# Shelf-carrying mobile robot, 100 kg

**Who needs it, and why**
- A rental firm hires robots by the month to small warehouses and assembly shops, where people now carry cartons between storage and benches.
- Units change site often. They are knocked by pallet trucks, loaded unevenly and lifted into vans by their bodies.

**What it is**
- A self-driving, self-charging indoor robot with two open shelves. It raises its load at a station.

**Work**
- Payload 100 kg, 50 kg on each shelf; load centre up to 150 mm from the middle lengthwise.
- Three cartons of 230 x 160 x 80 mm side by side on a shelf.
- Raise the full load 50 mm at 25 mm/s, and hold it without power.
- Travel at 1.2 m/s. Start at 0.5 m/s² on a 5 % ramp, fully loaded, forwards and backwards.
- Floors uneven by 5 mm within its footprint; dry but dusty.
- 8 hours' work, moving half the time; recharged in 2 hours.
- With a flat battery, one person can push it for 30 minutes.

**Size and mass**
- At most 900 x 600 mm, and 700 mm high with the load raised.
- Turns within a circle of 1 m.
- At most 70 kg without its load.

**Must fit**
- The firm's 48 V docks: three sprung contacts, one above the other, 15 mm apart, the middle one 126 mm above the floor.
- A screen mast at the front, as a later option.

**Safety**
- Detection of people and emergency stops to ISO 3691-4.

**Business**
- 300 a year.
- Cost to make: €8,000 at most.
- Tooling: €40,000 at most for the whole product.

---

**A short body that turns in one metre**

I start with the laden robot at its limit: 70 kg plus 100 kg. Starting up the ramp takes 0.5 m/s² of acceleration, 0.49 of slope and about 0.2 of rolling resistance, so 170 × 1.19 = 202 N at the floor.

Two driven wheels at one end and castors at the other would be simplest. But with the axle 250 mm off the middle, the far corners sweep a circle of about 1.35 m. With the axle in the middle, a body of 800 x 540 mm over its bumpers, with 100 mm corner radii there, turns within 890 mm. So I take two driven wheels in the middle and four castors, 580 x 326 mm apart.

Six rigid contacts would lift a driven wheel at a floor joint. I therefore let the castors carry the chassis, and put each drive on a trailing arm with a spring of its own. The arm is milled from 6061, 25 mm thick, and swings on a 16 mm pin 120 mm ahead of the axle. The spring is compressed 84 mm at 1.4 N/mm, so it gives 118 N. Through levers of 204 and 120 mm, and with some 40 N of the drive's own weight, each wheel bears about 240 N. The empty robot still leaves about 140 N on its castors. The wheel can rise 11 mm to a rubber pad and drop 9 mm to a rubber ring.

The pivot lies only 46 mm above the floor, because its height decides how much braking unloads the wheel. At a friction of 0.6 both wheels together pull 374 N forwards, and 234 N when braking or reversing. With both wheels 5 mm down in a dip, about 207 N are left in reverse; springs of 104 N would leave 185, too little for the ramp. Much stronger ones would take too much load off the empty robot's castors, and sharpen a skidding stop in reverse.

**One motor, used three times**

Each wheel of 150 mm needs 202 / 2 × 0.075 = 7.6 N m. A 0.5 N m motor through a 20:1 planetary gearbox at 90 % gives 9 N m. At 1.2 m/s the wheel turns at 153 rpm and the motor at 3,060, which is 160 W of its 200.

Length is the harder limit. Gearbox and motor point inward from the arm, and the lift has to stand between them. I build the motor from a frameless stator and rotor in a turned housing, with brake and encoder inside its 80 mm. Its end then lies 43 mm from the robot's middle, and passes the 78 mm wide lift base with 4 mm to spare. The lift uses the same unit, so 300 robots need 900 motors and the rental firm stocks one spare.

**Raising 100 kg inside a low body**

A scissor table is the obvious choice. Folded to 40 mm with 300 mm legs it stands at under 8 degrees, and 1,153 N of load and deck would ask about 8.6 kN of push. I prefer a central 16 x 5 ball screw that only lifts, and four 20 mm columns that take the tipping.

A motor in line under the screw does not fit. Motor, shaft, bearings, nut and stroke add up to 80 + 30 + 20 + 50 + 50 = 230 mm, and there are 220 between floor pan and lift frame. It stands beside the screw and drives it through a toothed belt, 24 to 72 teeth. A centred load asks 0.36 N m of the motor's 0.5, and 25 mm/s means 900 rpm.

With 100 kg set 150 mm off the middle, each guide bush sees 981 × 0.15 / (4 × 0.1075) = 342 N. A skidding stop in reverse adds more, so I size the guides for 600 N. The columns' moments and the screw's push enter the lift frame through the bottom walls of its box sections. That is why the sides (40 x 30) and the beam (60 x 30) have 5 mm walls. I estimate about 140 MPa there at most, still to be tested.

**Sheet metal, because the tooling budget is small**

A moulded body 780 mm long would take most of €40,000. The shell is one strip of 1.5 mm aluminium, laser cut, rolled at four corners and welded at the rear. Only tyre, wheel cover and column cup get moulds, all small.

The chassis is a 2 mm steel pan, folded to a tub with wings. It is cut away round the drives, so two folded rails bridge those bays and carry guides, scanners and springs. A steel rail stands 1 mm behind the shell at each bumper and takes the pallet truck's knock. Shafts, hubs and housings are turned; arms, lift base and contact block are milled. The rack is welded from 25 and 15 mm steel tube with 1.2 mm shelves, and its posts drop over four spigots on the deck.

**Power, signals and dust**

A 48 V 20 Ah battery lies low in the rear of the tub. The 48 V cores run along the left wing and most signals along the right, through rubber-lined holes in the bulkheads. The arms' leads have slack loops, and no cable goes to the deck. A stop button or bumper strip drops both contactors and cuts the brakes' supply, so the springs close them. A small 24 V battery opens the two wheel brakes while the release button is held.

The dust comes from below, so a cup shuts off each column's lower end and a lip seal guards each axle.

**Building and reaching it**

The chassis is welded and coated, then gets its castors. The lift is built on its base at the bench and lowered into the tub; each drive comes in from below. Guides, columns, front tray and scanners follow, then the shell, the slot cover, the battery and the rear tray. Lift frame, deck and rack close it. The belt is reached through a floor hatch and the wheels through their arches. Battery and trays come out only with rack and deck off. That is a real cost to a rental workshop, which I accept for a plain, stiff deck.

**Check against the brief**

- Size: met; 800 x 540 mm, and 629 high when raised. Turning circle: met, 890 mm.
- Mass: met on paper; budgeted at 59 kg, though the pieces add up to about 63. To be weighed.
- Cartons: met; 585 x 309 mm between the posts and 124 mm of height on the lower shelf.
- 50 kg a shelf: to be tested. The thin sheet beside the posts is the weak spot.
- Load 150 mm off the middle: met at rest and in a forward stop, where a front castor bears 435 and about 540 N of its 735. In a skidding stop in reverse with the load to the rear, 2.3 m/s² lifts the front castors, and at 1.2 m/s the robot's 117 J could tip it. The drivers therefore limit reverse travel to 0.5 m/s, which leaves 20 J, and 4 from the springs. To tip, the centre of mass, some 350 mm up and 160 mm ahead of the rear castors' wheels, must rise 35 mm, which takes about 55 J. Backwards down the ramp it is 30 J against 44. So the robot stays up by this sum, though its front can hop; to be tested.
- Lift: met for stroke and speed. Load: met when centred; 150 mm off the middle, bush friction of 0.1 adds about 270 N to the 1,153, against 1,610 N from the motor, which is to be tested. Held without power: met while the belt is whole, with at most 0.31 N m on a 1 N m brake. Missed if the belt breaks: the deck then drops to its stops and can crush a hand in the slot. Before release the ball screw needs a brake of its own that closes when the belt fails, and room for it has to be found.
- Speed: met, 1.2 m/s forwards; reverse is limited to 0.5 m/s.
- Ramp: forwards met at a friction of 0.6, which is to be tested. Backwards to be tested: 234 N stand against 202 on even ground, and about 207 with both wheels 5 mm down in a dip. Castors that swing round add drag, for which the dip leaves only 5 N. If they take more, the tyres need a rubber with more grip, or the arms a lower pivot.
- Uneven floor: met upwards, with 11 mm of travel. Downwards not shown: 5 mm at the castors can become about 8.5 at a wheel that drops, and it has 9. Welds, castor heights and tyre wear can use up the rest, so the spring rods must get longer and set the droop stops lower.
- Dust: to be tested, since the scanners' slot is open.
- Knocks, and lifting by the body: to be tested. Above the bumpers the shell is bare 1.5 mm sheet, and eight M5 screws carry the chassis when the shell is lifted.
- 8 hours: to be tested; about 100 W on average takes 800 of 960 Wh.
- Recharging: 20 Ah at 15 A is 1.3 hours; the slower end of the charge is to be tested.
- Pushing when flat: met for time; 14.4 Wh at 19 W last 45 minutes. The force it takes is to be tested. The drivers limit nothing then: pulled backwards at 1 m/s with the load to the rear, the robot has about 82 J, and could tip towards the person when the button is let go and the brakes close. A label at the button must ask for pushing forwards, and for no more than 0.5 m/s backwards; the risk stays open.
- Dock: heights met, contacts at 111, 126 and 141 mm. They lie 5 mm behind the skin, so the reach of the dock's contacts is to be tested. Mast: a base and a shelf opening are there; the mast is not designed.
- ISO 3691-4: missed as drawn. The scanners look over anything below 225 mm; only a camera at the front, which is no safety device, and the bumper strips cover that. Their 54 mm housings are also smaller than I can expect of a safety-rated scanner, so this corner must grow. Before release the scanners must also come down, until their plane meets a person lying on the floor, well under 200 mm; that opens the shell's corners. From there they no longer see a hand in the slot under the moving deck, so a folding skirt must close it all round. The model doesn't have these changes yet: it still has the small scanners at their old height, and lacks the ball screw's own brake and the skirt. Emergency stops: not shown. There is one button at each end. The front one's head lies 2.5 mm behind the skin, so its well must become as shallow as the rear one's; the buttons' reach from the sides and the stop circuit's performance level have to be worked out.
- Cost and tooling: not costed; parts, labour and moulds must be priced against the €8,000 and €40,000 before release. The shared motor, the sheet-metal body and the three small moulds serve it.

design.py (build123d, millimetres) builds the pieces and their assembly, and ends with product, the parts list, where each made piece names the folder of its shop programs. Its other words: bodies: what moves as one, the first standing still; joins: how the copies of a body hold; joints: a tree, each at 0 in the pose drawn; stops: copies that meet at the end of a range; couples: gears, screws, belts and cables; rolls: how it runs on the floor; springs: their two ends; cables: drawn only; order: each copy with the way it comes from, and how far; show: about six seconds of the product at work; along: threaded on before the wire is fixed; carries: the load of its use; yearly: how many are made in a year; spec: the ratings, loads, sizes and flows of such a product; drives: what moves each axis; tools: tool points with their payload. Part 1 of 5:

FILE: design.py
"""Shelf-carrying mobile robot for 100 kg: two drive wheels on sprung arms, four castors, a deck that lifts 50 mm, and a rack.

The front faces -x, the left side -y. The origin is on the floor under the middle of the axle.
"""
import functools
import math

from build123d import *


SIDES = (-1, 1)  # left and right, or front and rear
CORNERS = [(i, j) for i in SIDES for j in SIDES]
UP, DOWN, FRONT, REAR, LEFT, RIGHT = (0, 0, 1), (0, 0, -1), (-1, 0, 0), (1, 0, 0), (0, -1, 0), (0, 1, 0)
BASE = (Align.CENTER, Align.CENTER, Align.MIN)
CLEAR = {3: 3.4, 4: 4.5, 5: 5.5, 6: 6.6, 8: 9}  # clearance holes
HEAD_WAY = {4: 8, 6: 12, 8: 15}  # counterbores and holes that a screw's head passes
PITCH = {3: 0.5, 4: 0.7, 5: 0.8, 6: 1, 8: 1.25}
CLINCH = {4: (5.4, 7.9, 2), 5: (6.4, 8.7, 2), 6: (8.7, 11, 4), 8: (10.5, 12.7, 5.5)}  # hole, body and height of self-clinching nuts
LEAD_IN, MOUTH = 0.5, 0.4  # chamfers on turned edges and on milled bores
EDGE_BREAK = 0.2  # on cut edges that a hand meets, where the piece is not tumbled

# Shell
LENGTH, WIDTH, HEIGHT, CORNER_R = 780, 520, 280, 90
SKIN = 1.5
SHELL_LOW, COVER_TOP = 47, 221
SHELL_TOP = COVER_TOP - SKIN
INNER_X, INNER_Y = LENGTH / 2 - SKIN, WIDTH / 2 - SKIN
SEAM_GAP = 0.2  # welded seam at the rear
SEAM_Y = 155
ARCH_R, ARCH_Z, ARCH_DEEP = 85, 82, 30
BUMPER_W, BUMPER_H, BUMPER_END = 10, 16, 89
BUMPER_Z = SHELL_LOW + BUMPER_H / 2
LENS_PLAY = 0.4  # all round a lens in its slot
LIGHT_Z, LIGHT_H, LIGHT_X, LIGHT_Y = 89, 6, 266, 148  # height, and where a strip ends on the side and on the end
LENS_DEEP, LENS_EAR, LED_T = 5.5, 10, 2
WINDOW_W, WINDOW_H, WINDOW_Z, WINDOW_LAP, WINDOW_T, WINDOW_SUNK = 82, 25, 130, 6, 2, 5
BUTTON_Z, BUTTON_HOLE = 194, 19.2
BUTTONS = [(-1, 75), (-1, 34), (1, -22)]  # end and y of power and reset; brake release at the rear
SOCKET_Y, SOCKET_HOLE = 22, 19.2  # socket for the hand charger
WELL, WELL_WALL, WELL_R, WELL_DEEP, WELL_Y, WELL_Z = 50, 2, 4, 40, 86, 184
REAR_WELL_DEEP, REAR_WELL_Y = 30, 112  # the battery lifts out between them; head and knob stand proud, inside the bumper
WELLS = [(-1, -WELL_Y), (1, REAR_WELL_Y), (1, -REAR_WELL_Y)]  # front stop button; rear stop button and main switch
STOP_HOLE = 22.3  # IEC 60947-5-1 panel hole
COVER_SCREW_IN, COVER_SCREW_X, COVER_SCREW_Y = 11, 245, 80
COVER_SCREWS = [(x, j * (WIDTH / 2 - COVER_SCREW_IN)) for j in SIDES for x in (-COVER_SCREW_X, 0, COVER_SCREW_X)]
COVER_SCREWS += [(i * (LENGTH / 2 - COVER_SCREW_IN), j * COVER_SCREW_Y) for i, j in CORNERS]
LID_X, LID_WAY, LID_LAP, LID_HOLES = 204, (292, 244), 14, (240, 258)  # service lids in the slot cover
LEDGE_T, LEDGE_W, LEDGE_PAST = 3, 20, 20
TAB_L, TAB_W, TAB_IN, TAB_X, TAB_Y = 28, 24, 12, 200, 119
TABS = [(i * TAB_X, j * (INNER_Y - TAB_IN), 0 if j > 0 else 180) for i, j in CORNERS]
TABS += [(i * (INNER_X - TAB_IN), j * TAB_Y, -90 * i) for i, j in CORNERS]
BUMPER_LEAD_Y = 70

# Chassis
STEEL, BEND_R = 2, 2
FLOOR_Z, WING_Z, RAIL_Z = 25, 100, 190  # undersides of floor and wings, top of the rails
FLOOR_TOP, WING_TOP = FLOOR_Z + STEEL, WING_Z + STEEL
TUB_Y, TUB_FRONT, TUB_REAR, WING_GAP = 90, -325, 360, 3
BAY_X, BAY_Y, WHEEL_BAY_X, WHEEL_BAY_Y = 52, 78, 96, 174
RAIL_Y, RAIL_IN, RAIL_TOP_X, RAIL_X, RAIL_ARCH_X, RAIL_ARCH_Z = 200, 128, 288, 345, 100, 140
RAIL_WINDOW, RAIL_WINDOW_X, RAIL_WINDOW_Z = (140, 44), 200, 145
LIGHT_LEAD_X, LIGHT_LANE = LIGHT_X - 20, 153
LIGHT_WAY, LIGHT_WAY_DEEP, LIGHT_WAY_Z = (240, 135), 10, 82  # from these x and y on, wings and bumper rails are cut back for the light strips
BACKING_GAP, BACKING_X = 1, 150  # steel behind the bumpers: its gap to the shell, and where it ends on the sides
BULKHEAD_X, BULKHEAD_Y, BULKHEAD_LOW, BULKHEAD_NECK, BULKHEAD_EAR = 54, 172, 165, 100, 150
TIE, TIE_Z, TIE_HOLES = (140, 30), 150, (120, 14)
GROMMET_Y, GROMMET_Z, GROMMET_HOLE, GROMMET_BORE = 129, 155, 40, 32
WALL_TOP, WALL_TOP_Y, WALL_FOOT_Y = 154, 58, 114
HATCH, HATCH_X, HATCH_HOLES, HATCH_WAY, PULLEY_WAY = (200, 110), -57, (170, 92), 68, 78  # under the lift's belt
CABLE_TIE_X, CABLE_TIE_Y, CABLE_TIE = (122, 210), 140, (3.6, 1.2)
CASTOR_X, CASTOR_Y = 290, 163
CASTOR_D, CASTOR_W, CASTOR_TRAIL, CASTOR_HUB, CASTOR_T, CASTOR_RACE, CASTOR_RACE_H = 75, 25, 30, 32, 2.5, 50, 9
CASTOR_PLATE, CASTOR_HOLES = (67, 77), (51.5, 61.5)
CASTOR_SCREWS = [(i * CASTOR_X + a * CASTOR_HOLES[0] / 2, j * CASTOR_Y + b * CASTOR_HOLES[1] / 2) for i, j in CORNERS for a, b in CORNERS]

# Motor, along its own axis from the mounting face
MOTOR_D, MOTOR_SPIGOT, MOTOR_PCD = 78, 50, 70  # 60 mm servo flange: 50 spigot, four M4 on 70
MOTOR_TAP, BOLT_TURN = 10, 22.5  # threads in both ends of the housing; the bolts to a gearbox pass so many degrees beside them
STATOR_D, STATOR_BORE, STATOR_Z, STACK, END_TURNS, ROTOR_BORE, AIR_GAP = 60, 43, 13, 10, 4.5, 33, 0.6
WINDINGS_D = STATOR_D - 3.6
HOUSING_L, SHIELD_L, CAP_D, CAP_FLANGE, CAP_WALL, MOTOR_L = 34, 5, 62, 3, 2, 80
B608 = (8, 12.5, 22, 7)  # bore, inner ring, outside, width
REAR_BEARING_Z, BRAKE_Z = 30, 40
WAVE_WASHER = (21.6, 17.8, 0.3, 1.2)  # outside, bore, sheet, working height; 2.06 high when free
BRAKE_D, BRAKE_L, BRAKE_PCD, BRAKE_DISC, BRAKE_PLATE, BRAKE_HUB = 56, 29, 48, 5, 3, 14
BRAKE_PLUG, BRAKE_PLUG_R, BRAKE_TURN, BRAKE_TAP = (6, 6, 8), 27, 30, 7  # its lead leaves so many degrees beside the encoder's
ENCODER_Z, ENCODER_D, ENCODER_T, ENCODER_PILOT, ENCODER_HOLES = BRAKE_Z + BRAKE_L, 41, 5, 1.5, (0, 33)
ENCODER_FLAT, ENCODER_PLUG = 16, (6, 14, 8)  # beside the flat the cap has room for the plug
SHAFT_D, SHAFT_OUT, SHAFT_END = 8, 30, 70
TIGHT, FREE = 0.009, -0.02  # interference of a bearing's seat (m5, N7), and a shaft's undersize where a hub slides on
SLIDING = 0.01  # play of an outer ring that floats (H7)
KEY_TIGHT = 0.02  # P9 keyways
BRAKE_KEY, BRAKE_KEY_Z = (2, 8, 1.2), 45  # DIN 6885 key: width, length, depth in the shaft
SHAFT_KEY, SHAFT_KEY_Z = (2, 14, 1.2), -21
POWER_HOLE_Z, SIGNAL_HOLE_Z, LEAD_HOLE, LEAD_D = 26, 73, 8, 5

# Drive, along the axle from the robot's middle
WHEEL_D, WHEEL_IN, WHEEL_W, RIM_D = 150, 206, 40, 130
AXLE_Z, WHEEL_OUT = WHEEL_D / 2, WHEEL_IN + WHEEL_W
RING_R, RING_W, SPOKE_W, SPOKE_BLEND, SPOKE_H, COVER_WALL, COVER_RISE = 51, 3, 4, 24, 1.5, 2, 7
RIM_WALL, WEB, WHEEL_PILOT, WHEEL_PCD = 4, 6, 40, 60
RIM_GROOVES, RIM_GROOVE_D = [(8, 12), (24, 28)], RIM_D - 2.4  # the tyre is keyed into these, and into a knurl between them
FINGERS, FINGER_R, FINGER_W, FINGER_T, FINGER_SLOT = (6, 30), 45, 10, 1.6, (5, 16)  # count and first angle; they catch behind the web
BARB, BARB_RETURN, BARB_LEAD, PRY_NOTCH = 0.5, 35, 25, (8, 1)  # the angles are from the axis
FINGER_NECK, BARB_CREST = FINGER_R - 0.2, -WEB - BARB / math.tan(math.radians(BARB_RETURN))
ARM_IN, ARM_T, ARM_L, ARM_W, ARM_R, ARM_BORE, ARM_BLEND = 177, 25, 120, 30, 44, 50, 10
ARM_OUT, ARM_Y = ARM_IN + ARM_T, ARM_IN + ARM_T / 2
PIVOT_Z = 46  # low, so that braking takes little load off the wheel
PIVOT_DROP = AXLE_Z - PIVOT_Z
TAIL_X, TAIL_Z, TAIL_H = 71, 62, 21  # the arm's tail, under which the spring's seat is screwed
SEAT_X, SEAT_W, SEAT_T, SEAT_SLOT, SEAT_SCREW_X, SEAT_TAP = (49, 98), 26, 4, (3, 11), (55, 65), 14
SPRING_X, SPRING_Y, SPRING_D, SPRING_WIRE, SPRING_COILS, SPRING_FREE = 84, 188, 20, 2.2, 30, 210  # 1.4 N/mm
SPRING_TOP = RAIL_Z - STEEL
SPRING_L = SPRING_TOP - TAIL_Z
ROD_D, ROD_Z, STEM_D, STEM_L, STEM_RAMP, ROD_TAP = 14, 39, 10, 45, 4, 12
ROD_WASHER, DROOP_T = (20, 6.4, 1.5), 3  # with a rubber ring on it, it catches the seat when the wheel hangs
GEARBOX_L, RATIO, FLANGE_D, FLANGE_PCD = 54, 20, 84, 70
CARRIER_FLANGE, CARRIER_D, INNER_BEARING, OUTER_BEARING = 8, 56, 190, 211
B6004, B6003 = (20, 27, 42, 12), (17, 22.8, 35, 10)
BEARING_FLOAT = 0.2  # behind the inner bearing's outer ring
SEAL = (30, 47, 7)  # DIN 3760: shaft, bore, width
SEAL_AT = OUTER_BEARING + B6004[3] + 1
AXLE_FLANGE_D, AXLE_FLANGE, AXLE_STUB_D, AXLE_STUB, AXLE_END = 72, 8, 14, 185, 161
AXLE_KEY, AXLE_KEY_AT = (5, 16, 3), 171  # DIN 6885 key: width, length, depth in the shaft
PIN_D, PIN_HEAD, PIN_TIP, BUSH_D, BUSH_L, BUSH_FLANGE = 16, 20, 4, 18, 12, 1
PIN_GROOVE, AXLE_GROOVE = (15.2, 1.1), (16.2, 1.1)  # diameter and width for DIN 471 circlips
BLOCK_L, BLOCK_T, BLOCK_H, BLOCK_SCREWS = 44, 14, 68, 30
BLOCK_AT = (ARM_IN - BUSH_FLANGE - 0.1 - BLOCK_T, ARM_OUT + BUSH_FLANGE + 0.1)
PIN_L = BLOCK_AT[1] + BLOCK_T - BLOCK_AT[0] + 0.1  # from the head to the circlip
PIVOT_SCREWS = [(-ARM_L + i * BLOCK_SCREWS / 2, j * (y + BLOCK_T / 2)) for j in SIDES for y in BLOCK_AT for i in SIDES]
INNER_PIVOT_SCREWS, OUTER_PIVOT_SCREWS = [p for p in PIVOT_SCREWS if abs(p[1]) < RAIL_Y], [p for p in PIVOT_SCREWS if abs(p[1]) > RAIL_Y]
PIVOT_PLATE_Y = BLOCK_AT[0] + BLOCK_T / 2
PIVOT_PLATE, PIVOT_PLATE_SHIFT = (52, 2 * (RAIL_Y - PIVOT_PLATE_Y), 6), -3  # doubles the wing from the inner pivot block to the rail
STOP_PLATE, PAD, PAD_T = (2 * BULKHEAD_X, 22, 4), (30, 20), 10  # stop over the hub
BUMP = math.degrees(math.asin((RAIL_ARCH_Z - PAD_T - ARM_R - PIVOT_Z) / math.hypot(ARM_L, PIVOT_DROP)) - math.atan(PIVOT_DROP / ARM_L))
DROOP = math.degrees(math.atan((TAIL_Z - SEAT_T - ROD_Z - DROOP_T) / (ARM_L + SPRING_X + ROD_WASHER[0] / 2)))

# Lift
STROKE, LEAD = 50, 5
BOSS_D, BOSS_H, BOSS_TAP = 16, 30, 17
BOSSES = [(x, j * 26) for x in (-166, 42) for j in SIDES]
BOSS_WEB = (68, 26, 4)
LIFT_BASE_Z, LIFT_BASE_T, LIFT_BASE_W = FLOOR_TOP + BOSS_H, 12, 78
LIFT_BASE_TOP = LIFT_BASE_Z + LIFT_BASE_T
BELT_PITCH, BELT_W, BELT_TEETH, SMALL_TEETH, LARGE_TEETH, BELT_SPAN = 3, 9, 128, 24, 72, 117.8
BELT_TAKE_UP, BELT_SLACKEN = 1.5, 2.5
PULLEY_Z, PULLEY_HUB, PULLEY_FLANGE, PULLEY_FACE = 55, 7.5, 1.2, 10.3
PULLEY_LOW = PULLEY_Z - PULLEY_HUB - 2 * PULLEY_FLANGE - PULLEY_FACE
SCREW_END_D, SCREW_END_L, SCREW_END_TAP, PULLEY_WASHER = 10, 20, 12, (12, 4.3, 1)
PULLEY_KEY, PULLEY_KEY_Z = (3, 16, 1.8), PULLEY_Z - 9.5
MOTOR_WASHER = (9, 4.3, 0.8)
B7201 = (12, 18, 32, 10)
THRUST_Z, THRUST_WAY = LIFT_BASE_TOP - 2, 27
SCREW_Z, SCREW_D, SCREW_L = THRUST_Z + 2 * B7201[3], 16, 118
COLLAR_D, COLLAR_T, LOCK_NUT_H = 17, 3, 8  # the collar keeps the lock nut off the thread's end
JOURNAL_L, UNDERCUT, FLATS, FLATS_Z = 21, (10.5, 1.5), (13, 7), 3.5  # the flats take a spanner while the lock nut is tightened
THRUST_CAP_D, THRUST_CAP_H, THRUST_PCD, THRUST_TAP = 60, 21, 46, 15
THRUST_GAP = 0.5  # under the cap, so that it nips the outer rings; the pair is up to 0.24 under its width
NUT_Z, NUT_D, NUT_L, NUT_FLANGE_D, NUT_FLANGE, NUT_PCD = 98, 28, 50, 48, 10, 38  # DIN 69051 nut, 16 x 5
PUSH_D, PUSH_BORE, PUSH_FLANGE, PUSH_SCREWS, PUSH_TAP, PUSH_HOLE = 32, 20, 14, 18, 16, 7.5
PUSH_ROOM = SCREW_Z + SCREW_L + 4 - NUT_Z - NUT_FLANGE
LIMITS_Z, LIMIT_SIZE, LIMIT_SCREWS, LIMIT_SET = (103, 168), (18, 18, 28), 10, 4
COLUMN_X, COLUMN_Y, COLUMN_D, COLUMN_L, COLUMN_TAP = 175, 160, 20, 200, 22  # ground rod, f7
GUIDE_LOW, GUIDE_TOP = 88, 217  # over the flanges of its two bushes
GUIDE_D, GUIDE_FLANGE_D, GUIDE_FLANGE, GUIDE_PCD = 30, 58, 6, 46
GUIDE_BUSH_D, GUIDE_BUSH_L, GUIDE_BUSH_FLANGE_D, GUIDE_BUSH_FLANGE = 23, 21.5, 30, 1.5  # ISO 3547, PTFE lined
HOUSING_LOW, HOUSING_TOP = GUIDE_LOW + GUIDE_BUSH_FLANGE, GUIDE_TOP - GUIDE_BUSH_FLANGE
SOCKET_NOSE_D, SOCKET_NOSE_L = 26, 12
COLUMN_Z, SOCKET_D, STOP_WASHER_D, STOP_WASHER_T = GUIDE_LOW - STROKE, 36, 28, 3
CUP_BORE, CUP_H, CUP_WALL, CUP_DRAFT = 32.6, 74, 2, 1
CUP_FLANGE_D, CUP_FLANGE, CUP_EAR, CUP_HOLES = 44, 3, 15, (0, 52)

# Deck and rack
DECK_T, RIM_H, RIM_T = 3, 20, 2
MAST_H, RIM_STEP_Y, RIM_RAMP = 15, 85, 8  # the rim is as shallow as the mast base beside it
FRAME, FRAME_WALL, SIDE_W, BEAM_W = 30, 5, 40, 60
FRAME_X, FRAME_BEVEL = 295, 60  # the sides' ends slope, to stay a finger's 25 from the scanners
CROSS, CROSS_WALL, CROSS_X, CROSS_L = 20, 2, 276, 2 * COLUMN_Y - SIDE_W
FRAME_TOP = HEIGHT - DECK_T
FRAME_Z = FRAME_TOP - FRAME
MAST_L, MAST_W, MAST_GAP, MAST_OPENING, MAST_X = 78, 143, 1, 35, -339
MAST_SCREW_X, MAST_SCREW_Y = (-359, -338), 48
MAST_SCREWS = [(x, j * MAST_SCREW_Y) for x in MAST_SCREW_X for j in SIDES]
MAST_TOP_T, MAST_WALL, MAST_SINK, MAST_ARM, MAST_TAP = 8, 4, 4.5, (12, 15, 82), 10
MAST_ARM_X = -CROSS_X - CROSS / 2
RACK_X, RACK_Y, RACK_TOP = 305, 167, 579
POST, POST_WALL, POST_R, PLUG_H = 25, 1.5, 3, 3
POST_GROOVE, POST_GROOVE_Z = (5, 0.6), (294, 559)  # milled into the outer face of a plain tube
FOOT, FOOT_T = 36, 4
SPIGOT, SPIGOT_H, CROSS_SCREW_Z = POST - 2 * POST_WALL - 0.4, 26, 300
BAR, BAR_WALL, BAR_R, BAR_Z = 15, 1.2, 3, 566
SHELVES, SHELF_T, SHELF_EDGE, SHELF_IN = (350, 496), 1.2, 22, 4
SHELF_X, SHELF_Y = RACK_X + POST / 2 - SHELF_IN, RACK_Y + POST / 2 - SHELF_IN
RIB_X, STRINGER_Y = 100, RACK_Y - 2
PLATE_X, PLATE_SIZE, PLATE_OPENING, PLATE_HOLES, PLATE_HOLE = -278, (46, 104), 30, (16, 66), 7
POCKET_H = 17
TOP_CARTON, TOP_CARTONS = (184, 184, 80), [(-62, -7), (162, -14)]
LOW_CARTON, LOW_CARTONS = (226, 158, 76), [(-203, -37), (-16, -37), (171, -37)]
COLUMNS = [(i * COLUMN_X, j * COLUMN_Y) for i, j in CORNERS]
FEET = [(i * RACK_X, j * RACK_Y) for i, j in CORNERS]

# Sensors and electrics
LIDAR_X, LIDAR_Y, LIDAR_W, LIDAR_H, LIDAR_HOOD, LIDAR_HOOD_H = 330, 200, 54, 32, 46, 21
LIDAR_PLATE_T, LIDAR_HOLES, LIDAR_SCREWS = 3, 44, [(240, 170), (272, 150)]
LIDAR_Z = RAIL_Z + LIDAR_PLATE_T
CAMERA, CAMERA_SCREWS, CAMERA_STAND, STAND_WALL = (25, 90, 25), 45, (30, 60, 25), 2
DIN_Z, DIN_L, DIN_SCREWS, DIN_H, MODULE_H = 85, 170, 130, 7.5, 90  # EN 60715 rail
DIN_X = TUB_FRONT + STEEL
FUSE_Y, CONTACTORS_Y, RELAY_Y, SUPPLY_24_Y, SUPPLY_12_Y = -74, (-55.5, -37), -16, 22, 66.5
CONTACT_Z, CONTACT_BLOCK, CONTACT_BAR, CONTACT_STEP = 126, (110, 50, 24), (80, 10, 6), 15
CONTACT_SCREWS, CONTACT_SINK, BAR_SCREWS, BAR_SUNK, CONTACT_SLEEVE_D = (96, 36), 5, 50, 5, 6
BATTERY, BATTERY_X, BATTERY_PAD = (280, 170, 125), 202, 3
BATTERY_TOP = FLOOR_TOP + BATTERY_PAD + BATTERY[2]
STRAP_W, STRAP_PAD, STRAP_SQUEEZE, STRAP_FOOT = 40, 4.2, 1.8, 120
BUFFER, BUFFER_Z, FRONT_BUFFER_T, REAR_BUFFER_T = (100, 30), 70, 5, 15
TRAY_Y, TRAY_SCREW_X, TRAY_SIZE, TRAY_X, TRAY_T, STANDOFF_L = 110, (80, 280), (230, 240), 177, 2, 65
TRAY_Z = WING_TOP + STANDOFF_L
TRAY_TOP = TRAY_Z + TRAY_T
TRAY_POSTS = [(i * x, j * TRAY_Y) for i in SIDES for x in TRAY_SCREW_X for j in SIDES]
DRIVER, DRIVER_HOLES, DRIVERS = (118, 64, 30), (100, 44), [(165, -70), (165, 70), (165, 0)]
COMPUTER, COMPUTER_HOLES, COMPUTER_AT = (120, 110, 40), (100, 90), (-135, -45)
HUB, HUB_HOLES, HUB_AT = (30, 60, 22), (0, 40), (-272, -20)
IMU, IMU_HOLES, IMU_AT = (30, 30, 12), (0, 20), (-205, 84)
SOUNDER_D, SOUNDER_H, SOUNDER_HOLES, SOUNDER_AT = 36, 20, (0, 22), (-250, 92)
PRECHARGE, PRECHARGE_HOLES, PRECHARGE_AT = (70, 44, 30), (56, 0), (-222, -150)  # on the left wing
BRAKE_RELAY, RESERVE, RELEASE_HOLES, RELEASE_Y = (56, 96, 26), (56, 120, 26), (0, 70), 160  # brake relay and its battery, on the rails
BOARD, BOARD_HOLES, BOARD_AT, BOARD_LIFT = (100, 80, 1.6), (92, 72), (-125, 60), 8
BOARD_Z = TRAY_Z + BOARD_LIFT
BOARD_PLUGS = {"supply": (-42, -22), "button": (-42, -7), "relay": (-42, 8), "sounder": (-42, 22), "computer": (-20, -33),
               "front lights": (-28, 33), "rear lights": (-10, 33), "bus": (14, 33)}
JST = {"VH": (3.96, 10.9), "XH": (2.5, 7), "PH": (2, 6)}  # pitch and height of each series' header
PLUG_SERIES = dict.fromkeys(BOARD_PLUGS, "XH") | {"supply": "VH", "button": "PH", "relay": "PH"}  # supply, inputs and outputs can't be swapped
ANTENNAS, ANTENNA_D, ANTENNA_H = [(-235, -5), (-235, -80)], 46, 12


def ring(pcd, count=4, start=45):
    """Places on a bolt circle."""
    turns = [math.radians(start + 360 * k / count) for k in range(count)]
    return [(pcd / 2 * math.cos(a), pcd / 2 * math.sin(a)) for a in turns]


def grid(spans, about=(0, 0)):
    """The corners of a rectangle of holes, or the ends of a row."""
    return sorted({(about[0] + i * spans[0] / 2, about[1] + j * spans[1] / 2) for i, j in CORNERS})


GUIDE_SCREWS = [(x + u, y + v) for x, y in COLUMNS for u, v in ring(GUIDE_PCD)]
CUP_SCREWS = [p for spot in COLUMNS for p in grid(CUP_HOLES, spot)]
MOTOR_SCREWS, MOTOR_BOLTS, GEARBOX_TAPS = (ring(MOTOR_PCD, 4, 45 + k * BOLT_TURN) for k in (0, 1, -1))
BRAKE_SCREWS = ring(BRAKE_PCD, 3, 60)
SPRINGS = [(SPRING_X, j * SPRING_Y) for j in SIDES]
SEAT_SCREWS = [(x, j * ARM_Y) for j in SIDES for x in SEAT_SCREW_X]
PRECHARGE_SCREWS = grid(PRECHARGE_HOLES[::-1], PRECHARGE_AT)
RELEASE_SCREWS = [p for j in SIDES for p in grid(RELEASE_HOLES[::-1], (0, j * RELEASE_Y))]
HATCH_SCREWS = grid(HATCH_HOLES, (HATCH_X, 0))
LID_SCREWS = [p for i in SIDES for p in grid(LID_HOLES, (i * LID_X, 0))]
TIE_SCREWS = grid(TIE_HOLES, (0, TIE_Z))
DRIVER_SCREWS = [p for spot in DRIVERS for p in grid(DRIVER_HOLES, spot)]
SMALL_UNIT_SCREWS = grid(HUB_HOLES, HUB_AT) + grid(IMU_HOLES, IMU_AT) + grid(SOUNDER_HOLES, SOUNDER_AT)


def section(*corners):
    """Half the section of a turned piece. A corner is (diameter, z) or (diameter, z, chamfer)."""
    points = [Vector(c[0] / 2, c[1]) for c in corners]
    outline = []
    for k, (corner, point) in enumerate(zip(corners, points)):
        beside = (points[k - 1], points[(k + 1) % len(points)])
        outline += [point + (p - point).normalized() * corner[2] for p in beside] if len(corner) > 2 else [point]
    return Plane.XZ * Face(Wire.make_polygon(outline))


def drill(plane, places, d, depth):
    """Holes from a plane into the piece that is being built, against the plane's normal."""
    for place in places:
        with Locations(plane.location * Pos(*place)):
            Cylinder(d / 2, depth, align=(Align.CENTER, Align.CENTER, Align.MAX), mode=Mode.SUBTRACT)


def tap_blind(plane, places, d, depth):
    """A thread of that depth, in a core hole that goes three pitches further."""
    drill(plane, places, d, depth)
    drill(plane, places, round(d - PITCH[d] + 0.01, 1), depth + 3 * PITCH[d])


def level(z):
    return Plane.XY.offset(z)


def underside(z):
    return Plane((0, 0, z), (1, 0, 0), DOWN)


def folded(plane, line, thickness, radius):
    """The section of a bent sheet whose middle follows the line, with that inside radius."""
    with BuildSketch(plane) as strip:
        with BuildLine():
            FilletPolyline(*line, radius=radius + thickness / 2)
        trace(line_width=thickness)
    return strip.sketch.clean()


def break_edges(sheet, thickness, size):
    """Chamfers outline and cut-outs on both faces of the sheet that is being built; 0 leaves it as cut. Round holes stay square, for screws and clinch nuts."""
    if not size:
        return
    normals = {}
    for face in sheet.faces():
        for edge in face.edges():
            normals.setdefault(edge, []).append(face.normal_at(edge.position_at(0.5)))
    sharp = [edge for edge, sides in normals.items() if sides[0].dot(sides[-1]) < 0.9]
    chamfer([edge for edge in sharp if not edge.is_closed and abs(edge.length - thickness) > 0.01], size)


# ---------------------------------------------------------------- chassis


def light_ways():
    """The room in which the light strips come down with the shell, at the four corners."""
    edge = band(0, -LIGHT_WAY_DEEP)
    with BuildSketch() as ways:
        add(edge)
        Rectangle(2 * LIGHT_WAY[0], LENGTH, mode=Mode.SUBTRACT)
        Rectangle(2 * LENGTH, 2 * LIGHT_WAY[1], mode=Mode.SUBTRACT)
    return ways.sketch


def make_pan(edge_break=EDGE_BREAK):
    """Tub and wings in one hat section, cut away round the drives."""
    wall, wing, floor, corners = TUB_Y + STEEL / 2, WING_Z + STEEL / 2, FLOOR_Z + STEEL / 2, light_ways()
    hat = [(-WIDTH / 2, wing), (-wall, wing), (-wall, floor), (wall, floor), (wall, wing), (WIDTH / 2, wing)]
    with BuildPart() as pan:
        extrude(folded(Plane.YZ, hat, STEEL, BEND_R), LENGTH / 2, both=True)
        with BuildSketch() as plan:
            RectangleRounded(LENGTH - 2 * WING_GAP, WIDTH - 2 * WING_GAP, CORNER_R - WING_GAP)
            with Locations((TUB_FRONT - 50, 0), (TUB_REAR + 50, 0)):
                RectangleRounded(100, 2 * TUB_Y + 26, 8, mode=Mode.SUBTRACT)
            with Locations(*[(0, j * (BAY_Y + 100)) for j in SIDES]):
                RectangleRounded(2 * BAY_X, 200, 8, mode=Mode.SUBTRACT)
            with Locations(*[(0, j * (WHEEL_BAY_Y + 100)) for j in SIDES]):
                RectangleRounded(2 * WHEEL_BAY_X, 200, 6, mode=Mode.SUBTRACT)
            add(corners, mode=Mode.SUBTRACT)
            with Locations(*COLUMNS):  # mandrels through these holes line the rails up for welding
                Circle(GUIDE_D / 2 + 0.15, mode=Mode.SUBTRACT)
            Circle(PULLEY_WAY / 2, mode=Mode.SUBTRACT)  # ways to both pulleys and to the lift motor's bolts
            with Locations((-BELT_SPAN, 0)):
                RectangleRounded(HATCH_WAY, HATCH_WAY, 8, mode=Mode.SUBTRACT)
            with Locations(*HATCH_SCREWS):
                Circle(CLINCH[4][0] / 2, mode=Mode.SUBTRACT)
            with Locations(*CASTOR_SCREWS, *OUTER_PIVOT_SCREWS):
                Circle(CLINCH[6][0] / 2, mode=Mode.SUBTRACT)
            with Locations(*TRAY_POSTS, *CUP_SCREWS, *grid((0, 2 * TRAY_Y), (BATTERY_X, 0))):
                Circle(CLINCH[5][0] / 2, mode=Mode.SUBTRACT)
            with Locations(*PRECHARGE_SCREWS):
                Circle(CLEAR[4] / 2, mode=Mode.SUBTRACT)
            with Locations(*[tab[:2] for tab in TABS], *INNER_PIVOT_SCREWS):
                Circle(CLEAR[6] / 2, mode=Mode.SUBTRACT)
            with Locations((BATTERY_X, 0)):  # lightening holes under the battery
                with GridLocations(130, 0, 2, 1):
                    RectangleRounded(90, 110, 15, mode=Mode.SUBTRACT)
        extrude(amount=RAIL_Z, mode=Mode.INTERSECT)
        break_edges(pan, STEEL, edge_break)
    return pan.part


def make_rail():
    """Bridges the drive bay from castor to castor; its flange carries guide housings, a scanner and the spring. Drawn for the right; turned round, it serves the left."""
    web, top = RAIL_Y + STEEL / 2, RAIL_Z - STEEL / 2
    half = [(RAIL_ARCH_X - 20, RAIL_ARCH_Z), (RAIL_ARCH_X, RAIL_ARCH_Z - 20), (RAIL_ARCH_X, WING_TOP), (RAIL_X, WING_TOP), (RAIL_X, WING_TOP + 15),
            (RAIL_TOP_X, RAIL_Z - 20), (RAIL_TOP_X, RAIL_Z + 5)]
    with BuildPart() as rail:
        extrude(folded(Plane.YZ, [(RAIL_IN, top), (web, top), (web, WING_TOP)], STEEL, BEND_R), RAIL_X, both=True)
        with BuildSketch(Plane.XZ):
            Polygon(*half, *[(-x, z) for x, z in half[::-1]], align=None)
            with Locations(*grid((2 * RAIL_WINDOW_X, 0), (0, RAIL_WINDOW_Z))):
                SlotOverall(*RAIL_WINDOW, mode=Mode.SUBTRACT)
        extrude(amount=-WIDTH / 2, mode=Mode.INTERSECT)
        drill(level(RAIL_Z), [p for p in COLUMNS if p[1] > 0], GUIDE_D + 0.3, STEEL)
        drill(level(RAIL_Z), [p for p in GUIDE_SCREWS if p[1] > 0] + LIDAR_SCREWS, CLINCH[5][0], STEEL)
        drill(level(RAIL_Z), grid((2 * SPRING_X, 0), (0, SPRING_Y)), CLEAR[6], STEEL)  # the rear one takes the spring's rod
        drill(level(RAIL_Z), RELEASE_SCREWS[2:], CLEAR[4], STEEL)
        with Locations(*[(i * x, CABLE_TIE_Y, RAIL_Z) for i in SIDES for x in CABLE_TIE_X]):
            Box(CABLE_TIE[0] + 1.4, CABLE_TIE[1] + 1.4, 2 * STEEL, mode=Mode.SUBTRACT)
    return rail.part


def make_stop_plate():
    """Welded to the rail; it bears the pad that ends the arm's rise."""
    with BuildPart() as plate:
        with BuildSketch():
            RectangleRounded(*STOP_PLATE[:2], 1)
        extrude(amount=STOP_PLATE[2])
    return plate.part


def make_bumper_rail(edge_break=EDGE_BREAK):
    """Welded under the wings' edge; it takes a knock on the bumper off the shell. Drawn for the rear."""
    with BuildPart() as rail:
        extrude(band(-SKIN - BACKING_GAP, -SKIN - BACKING_GAP - STEEL), WING_Z - SHELL_LOW)
        with Locations((BACKING_X, 0)):
            Box(LENGTH, LENGTH, LENGTH, align=(Align.MIN, Align.CENTER, Align.CENTER), mode=Mode.INTERSECT)
        extrude(Pos(0, 0, LIGHT_WAY_Z - SHELL_LOW) * light_ways(), WING_Z - LIGHT_WAY_Z, dir=UP, mode=Mode.SUBTRACT)
        drill(Plane.YZ.offset(INNER_X), grid((2 * BUMPER_LEAD_Y, 0), (0, BUMPER_Z - SHELL_LOW)), 8, 2 * STEEL)
        break_edges(rail, STEEL, edge_break)
    return rail.part


def stay(wall):
    """Props the bumper rail against the end of the tub, which lies so far from the middle."""
    reach = INNER_X - BACKING_GAP - STEEL - wall
    with BuildPart() as plate:
        with BuildSketch():
            with Locations((wall + reach / 2, 0)):
                RectangleRounded(reach, 2 * (TUB_Y + STEEL), 1)
        extrude(amount=STEEL)
    return plate.part


def make_front_stay():
    return stay(-TUB_FRONT)


def make_rear_stay():
    return stay(TUB_REAR)


def make_pivot_plate():
    """Takes the inner pivot block's screws, and leads the arm's load into the rail."""
    with BuildPart() as plate:
        with BuildSketch():
            with Locations((PIVOT_PLATE_SHIFT, 0)):
                RectangleRounded(*PIVOT_PLATE[:2], 5)
        extrude(amount=PIVOT_PLATE[2])
        drill(level(PIVOT_PLATE[2]), grid((BLOCK_SCREWS, 0)), 6, PIVOT_PLATE[2])
    return plate.part


def make_boss_web():
    """Welded between the rear lift bosses and the rear bulkhead, so that the lifted load does not bend the floor."""
    with BuildPart() as web:
        with BuildSketch():
            RectangleRounded(*BOSS_WEB[:2], 3)
        extrude(amount=BOSS_WEB[2])
    return web.part


def make_belt_hatch():
    with BuildPart() as hatch:
        with BuildSketch():
            RectangleRounded(*HATCH, 10)
            with Locations(*grid(HATCH_HOLES)):
                Circle(CLEAR[4] / 2, mode=Mode.SUBTRACT)
        extrude(amount=SKIN)
    return hatch.part


def bulkhead_outline():
    """Fills the tub, stands on the wings and reaches up under the rails."""
    half = [(TUB_Y - 4, FLOOR_TOP), (TUB_Y, FLOOR_TOP + 4), (TUB_Y, WING_TOP), (BULKHEAD_Y, WING_TOP), (BULKHEAD_Y, BULKHEAD_EAR - 28),
            (RAIL_Y, BULKHEAD_EAR), (RAIL_Y, RAIL_Z - STEEL - 3), (RAIL_Y - 3, RAIL_Z - STEEL), (BULKHEAD_NECK + 10, RAIL_Z - STEEL), (BULKHEAD_NECK, BULKHEAD_LOW)]
    with BuildSketch() as outline:
        Polygon(*half, *[(-y, z) for y, z in half[::-1]], align=None)
        with Locations(*[(j * GROMMET_Y, GROMMET_Z) for j in SIDES]):
            Circle(GROMMET_HOLE / 2, mode=Mode.SUBTRACT)
    return outline.sketch


def make_front_bulkhead():
    outline = bulkhead_outline()
    with BuildPart() as bulkhead:
        with BuildSketch():
            add(outline)
            with Locations((0, FLOOR_TOP + 6)):  # the lift comes down through this notch
                RectangleRounded(LIFT_BASE_W + 6, RAIL_Z, 20, align=(Align.CENTER, Align.MIN), mode=Mode.SUBTRACT)
            with Locations(*TIE_SCREWS):
                Circle(CLINCH[5][0] / 2, mode=Mode.SUBTRACT)
        extrude(amount=STEEL)
    return bulkhead.part


def make_bulkhead_tie():
    """Closes the front bulkhead over the lift, so that the loaded tub keeps its shape."""
    with BuildPart() as tie:
        with BuildSketch():
            RectangleRounded(*TIE, 5)
            with Locations(*grid(TIE_HOLES)):
                Circle(CLEAR[5] / 2, mode=Mode.SUBTRACT)
        extrude(amount=STEEL)
    return tie.part


def make_rear_bulkhead():
    outline = bulkhead_outline()
    with BuildPart() as bulkhead:
        with BuildSketch():
            add(outline)
            with Locations((0, LIMITS_Z[1] - 4)):
                RectangleRounded(24, 28, 3)
            with Locations(*[p for z in LIMITS_Z for p in grid((LIMIT_SCREWS, 0), (0, z))]):  # the limit switches are set in these slots
                SlotCenterToCenter(LIMIT_SET, CLEAR[3], rotation=90, mode=Mode.SUBTRACT)
        extrude(amount=STEEL)
    return bulkhead.part


def end_wall_outline():
    """Fills the tub and stands on the wings, beside the castors."""
    half = [(TUB_Y - 4, FLOOR_TOP), (TUB_Y, FLOOR_TOP + 4), (TUB_Y, WING_TOP), (WALL_FOOT_Y, WING_TOP), (WALL_FOOT_Y, WING_TOP + 5), (WALL_TOP_Y, WALL_TOP)]
    with BuildSketch() as outline:
        Polygon(*half, *[(-y, z) for y, z in half[::-1]], align=None)
    return outline.sketch


def make_front_wall():
    """Closes the tub, and carries the device rail and the camera."""
    outline = end_wall_outline()
    with BuildPart() as wall:
        with BuildSketch():
            add(outline)
            with Locations(*grid((DIN_SCREWS, 0), (0, DIN_Z))):
                Circle(CLINCH[5][0] / 2, mode=Mode.SUBTRACT)
            with Locations(*grid((CAMERA_SCREWS, 0), (0, WINDOW_Z))):
                Circle(CLEAR[3] / 2, mode=Mode.SUBTRACT)
        extrude(amount=STEEL)
    return wall.part


def make_rear_wall():
    outline = end_wall_outline()
    with BuildPart() as wall:
        with BuildSketch():
            add(outline)
            with Locations((0, CONTACT_Z)):  # the contact bars' terminals
                RectangleRounded(BAR_SCREWS + 24, CONTACT_BLOCK[1] - 8, 5, mode=Mode.SUBTRACT)
            with Locations(*grid(CONTACT_SCREWS, (0, CONTACT_Z))):
                Circle(CLINCH[4][0] / 2, mode=Mode.SUBTRACT)
        extrude(amount=STEEL)
    return wall.part


def make_lift_boss():
    with BuildPart() as boss:
        revolve(section((0, 0), (BOSS_D, 0, LEAD_IN), (BOSS_D, BOSS_H, LEAD_IN), (0, BOSS_H)))
        tap_blind(level(BOSS_H), [(0, 0)], 6, BOSS_TAP)
    return boss.part


# ---------------------------------------------------------------- shell


def band(outside, inside):
    """The plan between two outlines that lie so far outside the shell's."""
    with BuildSketch() as plan:
        for out, mode in ((outside, Mode.ADD), (inside, Mode.SUBTRACT)):
            RectangleRounded(LENGTH + 2 * out, WIDTH + 2 * out, CORNER_R + out, mode=mode)
    return plan.sketch


def corner_band(outside, inside, past):
    """That plan round the rear right corner, reaching so far past the ends of the light's slot."""
    whole = band(outside, inside)
    with BuildSketch() as plan:
        add(whole)
        with Locations((LIGHT_X - past, LIGHT_Y - past)):
            Rectangle(WIDTH, WIDTH, align=Align.MIN, mode=Mode.INTERSECT)
    return plan.sketch


def make_shell(edge_break=EDGE_BREAK):
    with BuildPart() as shell:
        extrude(Pos(0, 0, SHELL_LOW) * band(0, -SKIN), SHELL_TOP - SHELL_LOW)
        with BuildSketch(Plane.XZ):  # wheel arches
            with Locations((0, ARCH_Z - ARCH_R)):
                SlotCenterToCenter(2 * ARCH_R, 2 * ARCH_R, rotation=90)
        extrude(amount=WIDTH, both=True, mode=Mode.SUBTRACT)
        with Locations(*[(i * (LIGHT_X + 100), j * (LIGHT_Y + 100), LIGHT_Z) for i, j in CORNERS]):
            Box(200, 200, LIGHT_H + 2 * LENS_PLAY, mode=Mode.SUBTRACT)
        for end in SIDES:
            with BuildSketch(Plane.YZ.offset(end * LENGTH / 2)):
                with Locations(*[(y, WELL_Z) for i, y in WELLS if i == end]):
                    RectangleRounded(WELL - 2 * WELL_WALL, WELL - 2 * WELL_WALL, WELL_R - WELL_WALL)
                with Locations(*[(y, BUTTON_Z) for i, y in BUTTONS if i == end]):
                    Circle(BUTTON_HOLE / 2)
                with Locations((BUMPER_LEAD_Y, BUMPER_Z)):
                    Circle(3)
                if end < 0:
                    with Locations((0, WINDOW_Z)):
                        SlotOverall(WINDOW_W, WINDOW_H)
                else:  # charging contacts, socket and seam
                    with Locations((0, CONTACT_Z)):
                        RectangleRounded(CONTACT_SCREWS[0] - 8, CONTACT_BLOCK[1] - 4, 5)
                    with Locations((SOCKET_Y, BUTTON_Z)):
                        Circle(SOCKET_HOLE / 2)
                    with Locations((SEAM_Y, 0)):
                        Rectangle(SEAM_GAP, 2 * HEIGHT)
            extrude(amount=2 * SKIN, both=True, mode=Mode.SUBTRACT)
        break_edges(shell, SKIN, edge_break)
    return shell.part


def make_arch_liner():
    with BuildPart() as liner:
        with BuildSketch():
            with Locations((0, -ARCH_R)):
                SlotCenterToCenter(2 * ARCH_R, 2 * (ARCH_R + SKIN), rotation=90)
                SlotCenterToCenter(2 * ARCH_R, 2 * ARCH_R, rotation=90, mode=Mode.SUBTRACT)
            with Locations((0, SHELL_LOW - ARCH_Z)):
                Rectangle(WIDTH, WIDTH, align=(Align.CENTER, Align.MIN), mode=Mode.INTERSECT)
        extrude(amount=ARCH_DEEP)
    return liner.part


def ledge(screws):
    """A strip with a row of clinch nuts, welded by its edge at +y inside the shell's top."""
    with BuildPart() as strip:
        with BuildSketch():
            with Locations((0, COVER_SCREW_IN - SKIN)):
                Rectangle(2 * (screws[-1] + LEDGE_PAST), LEDGE_W, align=(Align.CENTER, Align.MAX))
            with Locations(*[(x, 0) for x in screws]):
                Circle(CLINCH[4][0] / 2, mode=Mode.SUBTRACT)
        extrude(amount=LEDGE_T)
    return strip.part


def make_side_ledge():
    return ledge((-COVER_SCREW_X, 0, COVER_SCREW_X))


def make_end_ledge():
    return ledge((-COVER_SCREW_Y, COVER_SCREW_Y))


def make_shell_tab():
    with BuildPart() as tab:
        with BuildSketch() as flat:
            with Locations((0, TAB_IN)):
                Rectangle(TAB_L, TAB_W, align=(Align.CENTER, Align.MAX))
            fillet(flat.vertices().group_by(Axis.Y)[0], 4)
            Circle(CLINCH[5][0] / 2, mode=Mode.SUBTRACT)
        extrude(amount=LEDGE_T)
    return tab.part


def tube(w, h, wall, r, length):
    """A length of box section along z."""
    with BuildPart() as stock:
        with BuildSketch():
            for inset, mode in ((0, Mode.ADD), (wall, Mode.SUBTRACT)):
                if r > inset:
                    RectangleRounded(w - 2 * inset, h - 2 * inset, r - inset, mode=mode)
                else:
                    Rectangle(w - 2 * inset, h - 2 * inset, mode=mode)
        extrude(amount=length)
    return stock.part


def make_switch_well():
    return tube(WELL, WELL, WELL_WALL, WELL_R, WELL_DEEP)


def make_rear_well():
    return tube(WELL, WELL, WELL_WALL, WELL_R, REAR_WELL_DEEP)


def make_well_floor():
    with BuildPart() as floor:
        with BuildSketch():
            RectangleRounded(WELL - WELL_WALL, WELL - WELL_WALL, WELL_R - WELL_WALL / 2)
            Circle(STOP_HOLE / 2, mode=Mode.SUBTRACT)
        extrude(amount=WELL_WALL)
    return floor.part


def make_slot_cover(edge_break=EDGE_BREAK):
    with BuildPart() as cover:
        with BuildSketch():
            RectangleRounded(LENGTH, WIDTH, CORNER_R)
            with Locations(*[(i * LIDAR_X, i * LIDAR_Y) for i in SIDES]):
                RectangleRounded(LIDAR_W + 4, LIDAR_W + 4, 4, rotation=45, mode=Mode.SUBTRACT)
            with Locations(*COVER_SCREWS):  # wide, for the welded shell
                Circle(CLEAR[5] / 2, mode=Mode.SUBTRACT)
            Circle(PUSH_D / 2 + 3, mode=Mode.SUBTRACT)  # gaps too narrow for a finger round the push tube and the columns
            with Locations(*COLUMNS):
                Circle(SOCKET_NOSE_D / 2 + 2, mode=Mode.SUBTRACT)
            with GridLocations(2 * LID_X, 0, 2, 1):  # trays and battery come out this way
                RectangleRounded(*LID_WAY, 6, mode=Mode.SUBTRACT)
            with Locations(*LID_SCREWS):
                Circle(CLINCH[4][0] / 2, mode=Mode.SUBTRACT)
        extrude(amount=SKIN)
        break_edges(cover, SKIN, edge_break)
    return cover.part


def lid(leads):
    """Slides out through the end of the slot."""
    with BuildPart() as plate:
        with BuildSketch():
            RectangleRounded(LID_WAY[0] + 2 * LID_LAP, LID_WAY[1] + 2 * LID_LAP, 10)
        extrude(amount=SKIN)
        drill(level(SKIN), grid(LID_HOLES), CLEAR[4], SKIN)
        drill(level(SKIN), leads, 10, SKIN)
    return plate.part


def make_front_lid():
    return lid([(x + LID_X, y) for x, y in ANTENNAS])


def make_rear_lid():
    return lid([])


def make_light_lens():
    """Turned over, it serves the other two corners."""
    with BuildPart() as strip:
        extrude(corner_band(-SKIN, -LENS_DEEP, LENS_EAR), LIGHT_H / 2, both=True)
        extrude(corner_band(0.5, -SKIN, -LENS_PLAY), LIGHT_H / 2, both=True)  # the nose stands in the slot, the ears are bonded behind the shell
        with Locations((LIGHT_X, INNER_Y + 2.6), (INNER_X + 2.6, LIGHT_Y)):  # bevels, to go in across the corner
            Box(3.6, 3.6, LIGHT_H, rotation=(0, 0, 45), mode=Mode.SUBTRACT)
    return strip.part


def make_window_collar():
    """Bonded behind the shell; it is the wall of the window's recess."""
    with BuildPart() as collar:
        with BuildSketch():
            SlotOverall(WINDOW_W + 2 * WINDOW_LAP, WINDOW_H + 2 * WINDOW_LAP)
            SlotOverall(WINDOW_W, WINDOW_H, mode=Mode.SUBTRACT)
        extrude(amount=WINDOW_SUNK)
    return collar.part


def make_camera_window():
    with BuildPart() as window:
        with BuildSketch():
            SlotOverall(WINDOW_W + 2 * WINDOW_LAP, WINDOW_H + 2 * WINDOW_LAP)
        extrude(amount=WINDOW_T)
    return window.part


# ---------------------------------------------------------------- motor


def keyway(shaft, key, z):
    """Cut at +x into the shaft of that diameter which is being built."""
    width, length, depth = key
    with BuildSketch(Plane.YZ.offset(shaft / 2 - depth)) as slot:
        with Locations((0, z)):
            SlotOverall(length, width - KEY_TIGHT, rotation=90)
    extrude(slot.sketch, depth, mode=Mode.SUBTRACT)

def make_motor_housing():
    """Its rear threads take the screws that close the motor; its front threads hold it on the lift's base."""
    seat, wide = B608[2], B608[3]
    with BuildPart() as housing:
        revolve(section((seat - 4, -2.5), (MOTOR_SPIGOT - 0.03, -2.5, LEAD_IN), (MOTOR_SPIGOT - 0.03, 0), (MOTOR_D, 0, LEAD_IN),
                        (MOTOR_D, HOUSING_L, LEAD_IN), (STATOR_D + 0.05, HOUSING_L, LEAD_IN), (STATOR_D + 0.05, STATOR_Z), (STATOR_D - 2, STATOR_Z),
                        (STATOR_D - 2, wide), (seat, wide, LEAD_IN), (seat, 0), (seat - 4, 0)))
        for end in (level(HOUSING_L), underside(0)):
            tap_blind(end, MOTOR_SCREWS, 4, MOTOR_TAP)
        drill(level(HOUSING_L), MOTOR_BOLTS, CLEAR[4], HOUSING_L)
        drill(Plane.YZ.offset(MOTOR_D / 2), [(0, POWER_HOLE_Z)], LEAD_HOLE, 12)
    return housing.part


def make_motor_shaft():
    wide, rotor, seat, free = B608[3], STATOR_Z - 2, SHAFT_D + TIGHT, SHAFT_D + FREE
    with BuildPart() as shaft:
        revolve(section((0, -SHAFT_OUT), (free, -SHAFT_OUT, LEAD_IN), (free, -0.5), (seat, 0), (seat, wide), (11, wide), (11, rotor - 2), (ROTOR_BORE + 3, rotor - 2),
                        (ROTOR_BORE + 3, rotor), (ROTOR_BORE - 0.03, rotor), (ROTOR_BORE - 0.03, rotor + STACK + 4, LEAD_IN), (11, rotor + STACK + 4),
                        (11, REAR_BEARING_Z), (seat, REAR_BEARING_Z), (seat, REAR_BEARING_Z + wide), (free, REAR_BEARING_Z + wide + 0.5),
                        (free, SHAFT_END, LEAD_IN), (0, SHAFT_END)))
        keyway(SHAFT_D, SHAFT_KEY, SHAFT_KEY_Z)  # for the gearbox's hub or the pulley
        keyway(SHAFT_D, BRAKE_KEY, BRAKE_KEY_Z)
    return shaft.part


def make_end_shield():
    """The rear bearing floats in it on a wave washer; its steel back is the brake's friction face."""
    seat, floor, back = B608[2] + SLIDING, REAR_BEARING_Z + B608[3] + WAVE_WASHER[3], HOUSING_L + SHIELD_L
    with BuildPart() as shield:
        revolve(section((seat, REAR_BEARING_Z, LEAD_IN), (STATOR_D, REAR_BEARING_Z, LEAD_IN), (STATOR_D, HOUSING_L), (MOTOR_D, HOUSING_L, LEAD_IN),
                        (MOTOR_D, back, LEAD_IN), (BRAKE_D + 1.9, back), (BRAKE_D + 1.9, BRAKE_Z, 0.3), (WAVE_WASHER[1], BRAKE_Z), (WAVE_WASHER[1], floor), (seat, floor)))
        drill(level(back), MOTOR_SCREWS + MOTOR_BOLTS, CLEAR[4], SHIELD_L)
        drill(level(BRAKE_Z), BRAKE_SCREWS, 3, BRAKE_Z - REAR_BEARING_Z)
    return shield.part


def make_motor_cap():
    low, bore = HOUSING_L + SHIELD_L, CAP_D - 2 * CAP_WALL
    with BuildPart() as cap:
        revolve(section((bore, low, 0.3), (MOTOR_D, low, LEAD_IN), (MOTOR_D, low + CAP_FLANGE, LEAD_IN), (CAP_D, low + CAP_FLANGE),
                        (CAP_D, MOTOR_L, 1), (0, MOTOR_L), (0, MOTOR_L - CAP_WALL), (bore, MOTOR_L - CAP_WALL)))
        drill(level(low + CAP_FLANGE), MOTOR_SCREWS + MOTOR_BOLTS, CLEAR[4], CAP_FLANGE)
        for turn in (0, BRAKE_TURN):  # leads of encoder and brake
            drill(Plane.YZ.rotated((0, 0, turn)).offset(CAP_D / 2), [(0, SIGNAL_HOLE_Z)], LEAD_HOLE, 5)
    return cap.part


# ---------------------------------------------------------------- drive


def make_swing_arm():
    """A trailing arm: the drive at the origin, the pivot ahead of it and lower, the tail for the spring's seat behind; +y is up. It serves both sides."""
    pivot, under = (-ARM_L, -PIVOT_DROP), TAIL_Z - AXLE_Z
    with BuildPart() as arm:
        with BuildSketch() as outline:
            Circle(ARM_R)
            SlotCenterPoint((-ARM_L / 2, -PIVOT_DROP / 2), pivot, ARM_W)
            with Locations((0, under)):
                Rectangle(TAIL_X, TAIL_H, align=Align.MIN)
            fillet([v for v in outline.vertices() if abs(math.hypot(v.X, v.Y) - ARM_R) < 0.01], ARM_BLEND)
            fillet(outline.vertices().group_by(Axis.X)[-1], 1)
        extrude(amount=ARM_T)
        drill(level(ARM_T), [(0, 0)], ARM_BORE, ARM_T)
        drill(level(ARM_T), [pivot], BUSH_D, ARM_T)
        mouths = [e for e in arm.edges().filter_by(GeomType.CIRCLE) if round(2 * e.radius) in (ARM_BORE, BUSH_D)]
        chamfer(mouths, MOUTH)
        drill(level(ARM_T), ring(FLANGE_PCD, 4, 0), CLEAR[5], ARM_T)
        tap_blind(Plane((0, under, ARM_T / 2), (1, 0, 0), LEFT), [(x, 0) for x in SEAT_SCREW_X], 5, SEAT_TAP)
    return arm.part


def make_spring_seat():
    """Drawn in place under the right arm's tail; turned over, it serves the left. It swings round the rod's stem in a slot."""
    with BuildPart() as seat:
        with BuildSketch():
            with Locations((sum(SEAT_X) / 2, SPRING_Y)):
                RectangleRounded(SEAT_X[1] - SEAT_X[0], SEAT_W, 3)
            with Locations((SPRING_X + 1, SPRING_Y)):
                SlotCenterToCenter(*SEAT_SLOT, mode=Mode.SUBTRACT)
        extrude(amount=SEAT_T)
        drill(level(SEAT_T), SEAT_SCREWS[2:], CLEAR[5], SEAT_T)
    return seat.part


def make_spring_rod():
    """Hangs from the rail's flange, guides the spring, and carries the droop stop under its stem."""
    length = SPRING_TOP - ROD_Z
    with BuildPart() as rod:
        revolve(section((0, 0), (STEM_D, 0, LEAD_IN), (STEM_D, STEM_L), (ROD_D, STEM_L + STEM_RAMP), (ROD_D, length, LEAD_IN), (0, length)))
        for end in (level(length), underside(0)):
            tap_blind(end, [(0, 0)], 6, ROD_TAP)
    return rod.part


def make_suspension_spring():
    """At its fitted length, between the seat and the rail's flange."""
    return sleeve(SPRING_D, SPRING_D - 2 * SPRING_WIRE, SPRING_L)


def make_pivot_block():
    """Its seat under the wing faces +y."""
    seat = WING_Z - PIVOT_Z
    with BuildPart() as block:
        with Locations((0, seat - BLOCK_H / 2, 0)):
            Box(BLOCK_L, BLOCK_H, BLOCK_T, align=BASE)
        fillet(block.edges().filter_by(Axis.Z), 1)
        drill(level(BLOCK_T), [(0, 0)], PIN_D, BLOCK_T)
        chamfer([e for e in block.edges().filter_by(GeomType.CIRCLE) if e.radius > 2], MOUTH)
        drill(Plane.XZ.offset(BLOCK_H - seat), grid((BLOCK_SCREWS, 0), (0, BLOCK_T / 2)), CLEAR[6], BLOCK_H)
    return block.part


def make_pivot_pin():
    d, (groove, wide) = PIN_D - 0.04, PIN_GROOVE
    with BuildPart() as pin:
        revolve(section((0, -PIN_L - PIN_TIP), (d, -PIN_L - PIN_TIP, 1), (d, -PIN_L - wide), (groove, -PIN_L - wide), (groove, -PIN_L), (d, -PIN_L), (d, 0),
                        (PIN_HEAD, 0), (PIN_HEAD, 3, LEAD_IN), (0, 3)))
    return pin.part


def make_hub_carrier():
    """From the arm's outer face: the outer bearing is pressed in, the inner one slides in; a pressing tube passes the rib between them."""
    tight, loose = B6004[2] - TIGHT, B6003[2] + SLIDING
    inner, outer, seal = INNER_BEARING - ARM_OUT, OUTER_BEARING - ARM_OUT, SEAL_AT - ARM_OUT
    rib = inner + B6003[3] + BEARING_FLOAT
    with BuildPart() as carrier:
        revolve(section((loose, inner, LEAD_IN), (ARM_BORE - 0.03, inner, LEAD_IN), (ARM_BORE - 0.03, 0), (FLANGE_D, 0, LEAD_IN),
                        (FLANGE_D, CARRIER_FLANGE, LEAD_IN), (CARRIER_D, CARRIER_FLANGE), (CARRIER_D, seal + SEAL[2], LEAD_IN),
                        (SEAL[1], seal + SEAL[2], LEAD_IN), (SEAL[1], seal), (tight, seal, LEAD_IN), (tight, outer), (B6004[2] - 5, outer),
                        (B6004[2] - 5, outer - 5), (B6003[2] - 4, outer - 5), (B6003[2] - 4, rib), (loose, rib)))
        drill(level(CARRIER_FLANGE), ring(FLANGE_PCD, 4, 0), 5, CARRIER_FLANGE)
    return carrier.part


def make_axle():
    """From the face that the wheel's web lies on. Its journals are stepped, so that each bearing is pressed by its inner ring over its own seat only."""
    web = WHEEL_OUT - WEB
    end, stub, clip, outer = (y - web for y in (AXLE_END, AXLE_STUB, INNER_BEARING, OUTER_BEARING))
    small, relief, large, step, shoulder = B6003[0] + TIGHT, B6004[0] - 0.2, B6004[0] + TIGHT, clip + B6003[3], outer + B6004[3]
    groove, wide = AXLE_GROOVE
    with BuildPart() as axle:
        revolve(section((0, end), (AXLE_STUB_D + FREE, end, 1), (AXLE_STUB_D + FREE, stub), (small, stub, 1), (small, clip - wide), (groove, clip - wide), (groove, clip),
                        (small, clip), (small, step), (relief, step, 0.3), (relief, outer - 1), (large, outer), (large, shoulder), (25, shoulder), (SEAL[0], shoulder + 1.5),
                        (SEAL[0], -AXLE_FLANGE), (AXLE_FLANGE_D, -AXLE_FLANGE, LEAD_IN), (AXLE_FLANGE_D, 0, LEAD_IN), (WHEEL_PILOT - 0.04, 0),
                        (WHEEL_PILOT - 0.04, 4, LEAD_IN), (0, 4)))
        drill(level(0), ring(WHEEL_PCD, 5, 0), 6, AXLE_FLANGE)
        keyway(AXLE_STUB_D, AXLE_KEY, AXLE_KEY_AT - web)
    return axle.part


def tyre_seat():
    """The corners of the grooved face that rim and tyre share, from the wheel's inner face."""
    grooves = [corner for near, far in RIM_GROOVES for corner in ((RIM_D, near), (RIM_GROOVE_D, near), (RIM_GROOVE_D, far), (RIM_D, far))]
    return [(RIM_D, 0), *grooves, (RIM_D, WHEEL_W)]


def make_wheel_rim():
    """From the wheel's inner face. The cover's fingers go through the slots in its web."""
    web, (across, along) = WHEEL_W - WEB, FINGER_SLOT
    with BuildPart() as rim:
        revolve(section((RIM_D - 2 * RIM_WALL, 0, LEAD_IN), *tyre_seat(), (WHEEL_PILOT, WHEEL_W), (WHEEL_PILOT, web, LEAD_IN), (RIM_D - 2 * RIM_WALL, web, 2)))
        drill(level(WHEEL_W), ring(WHEEL_PCD, 5, 0), CLEAR[6], WEB)
        with BuildSketch(level(web)):
            with PolarLocations(FINGER_R - across / 2, *FINGERS):
                SlotOverall(along, across, rotation=90)
        extrude(amount=WEB, mode=Mode.SUBTRACT)
    return rim.part


def make_tyre():
    with BuildPart() as tyre:
        revolve(section((WHEEL_D, 0), (WHEEL_D, WHEEL_W), *tyre_seat()[::-1]))
        fillet([e for e in tyre.edges().filter_by(GeomType.CIRCLE) if e.radius > RIM_D / 2 + 1], 5)
    return tyre.part
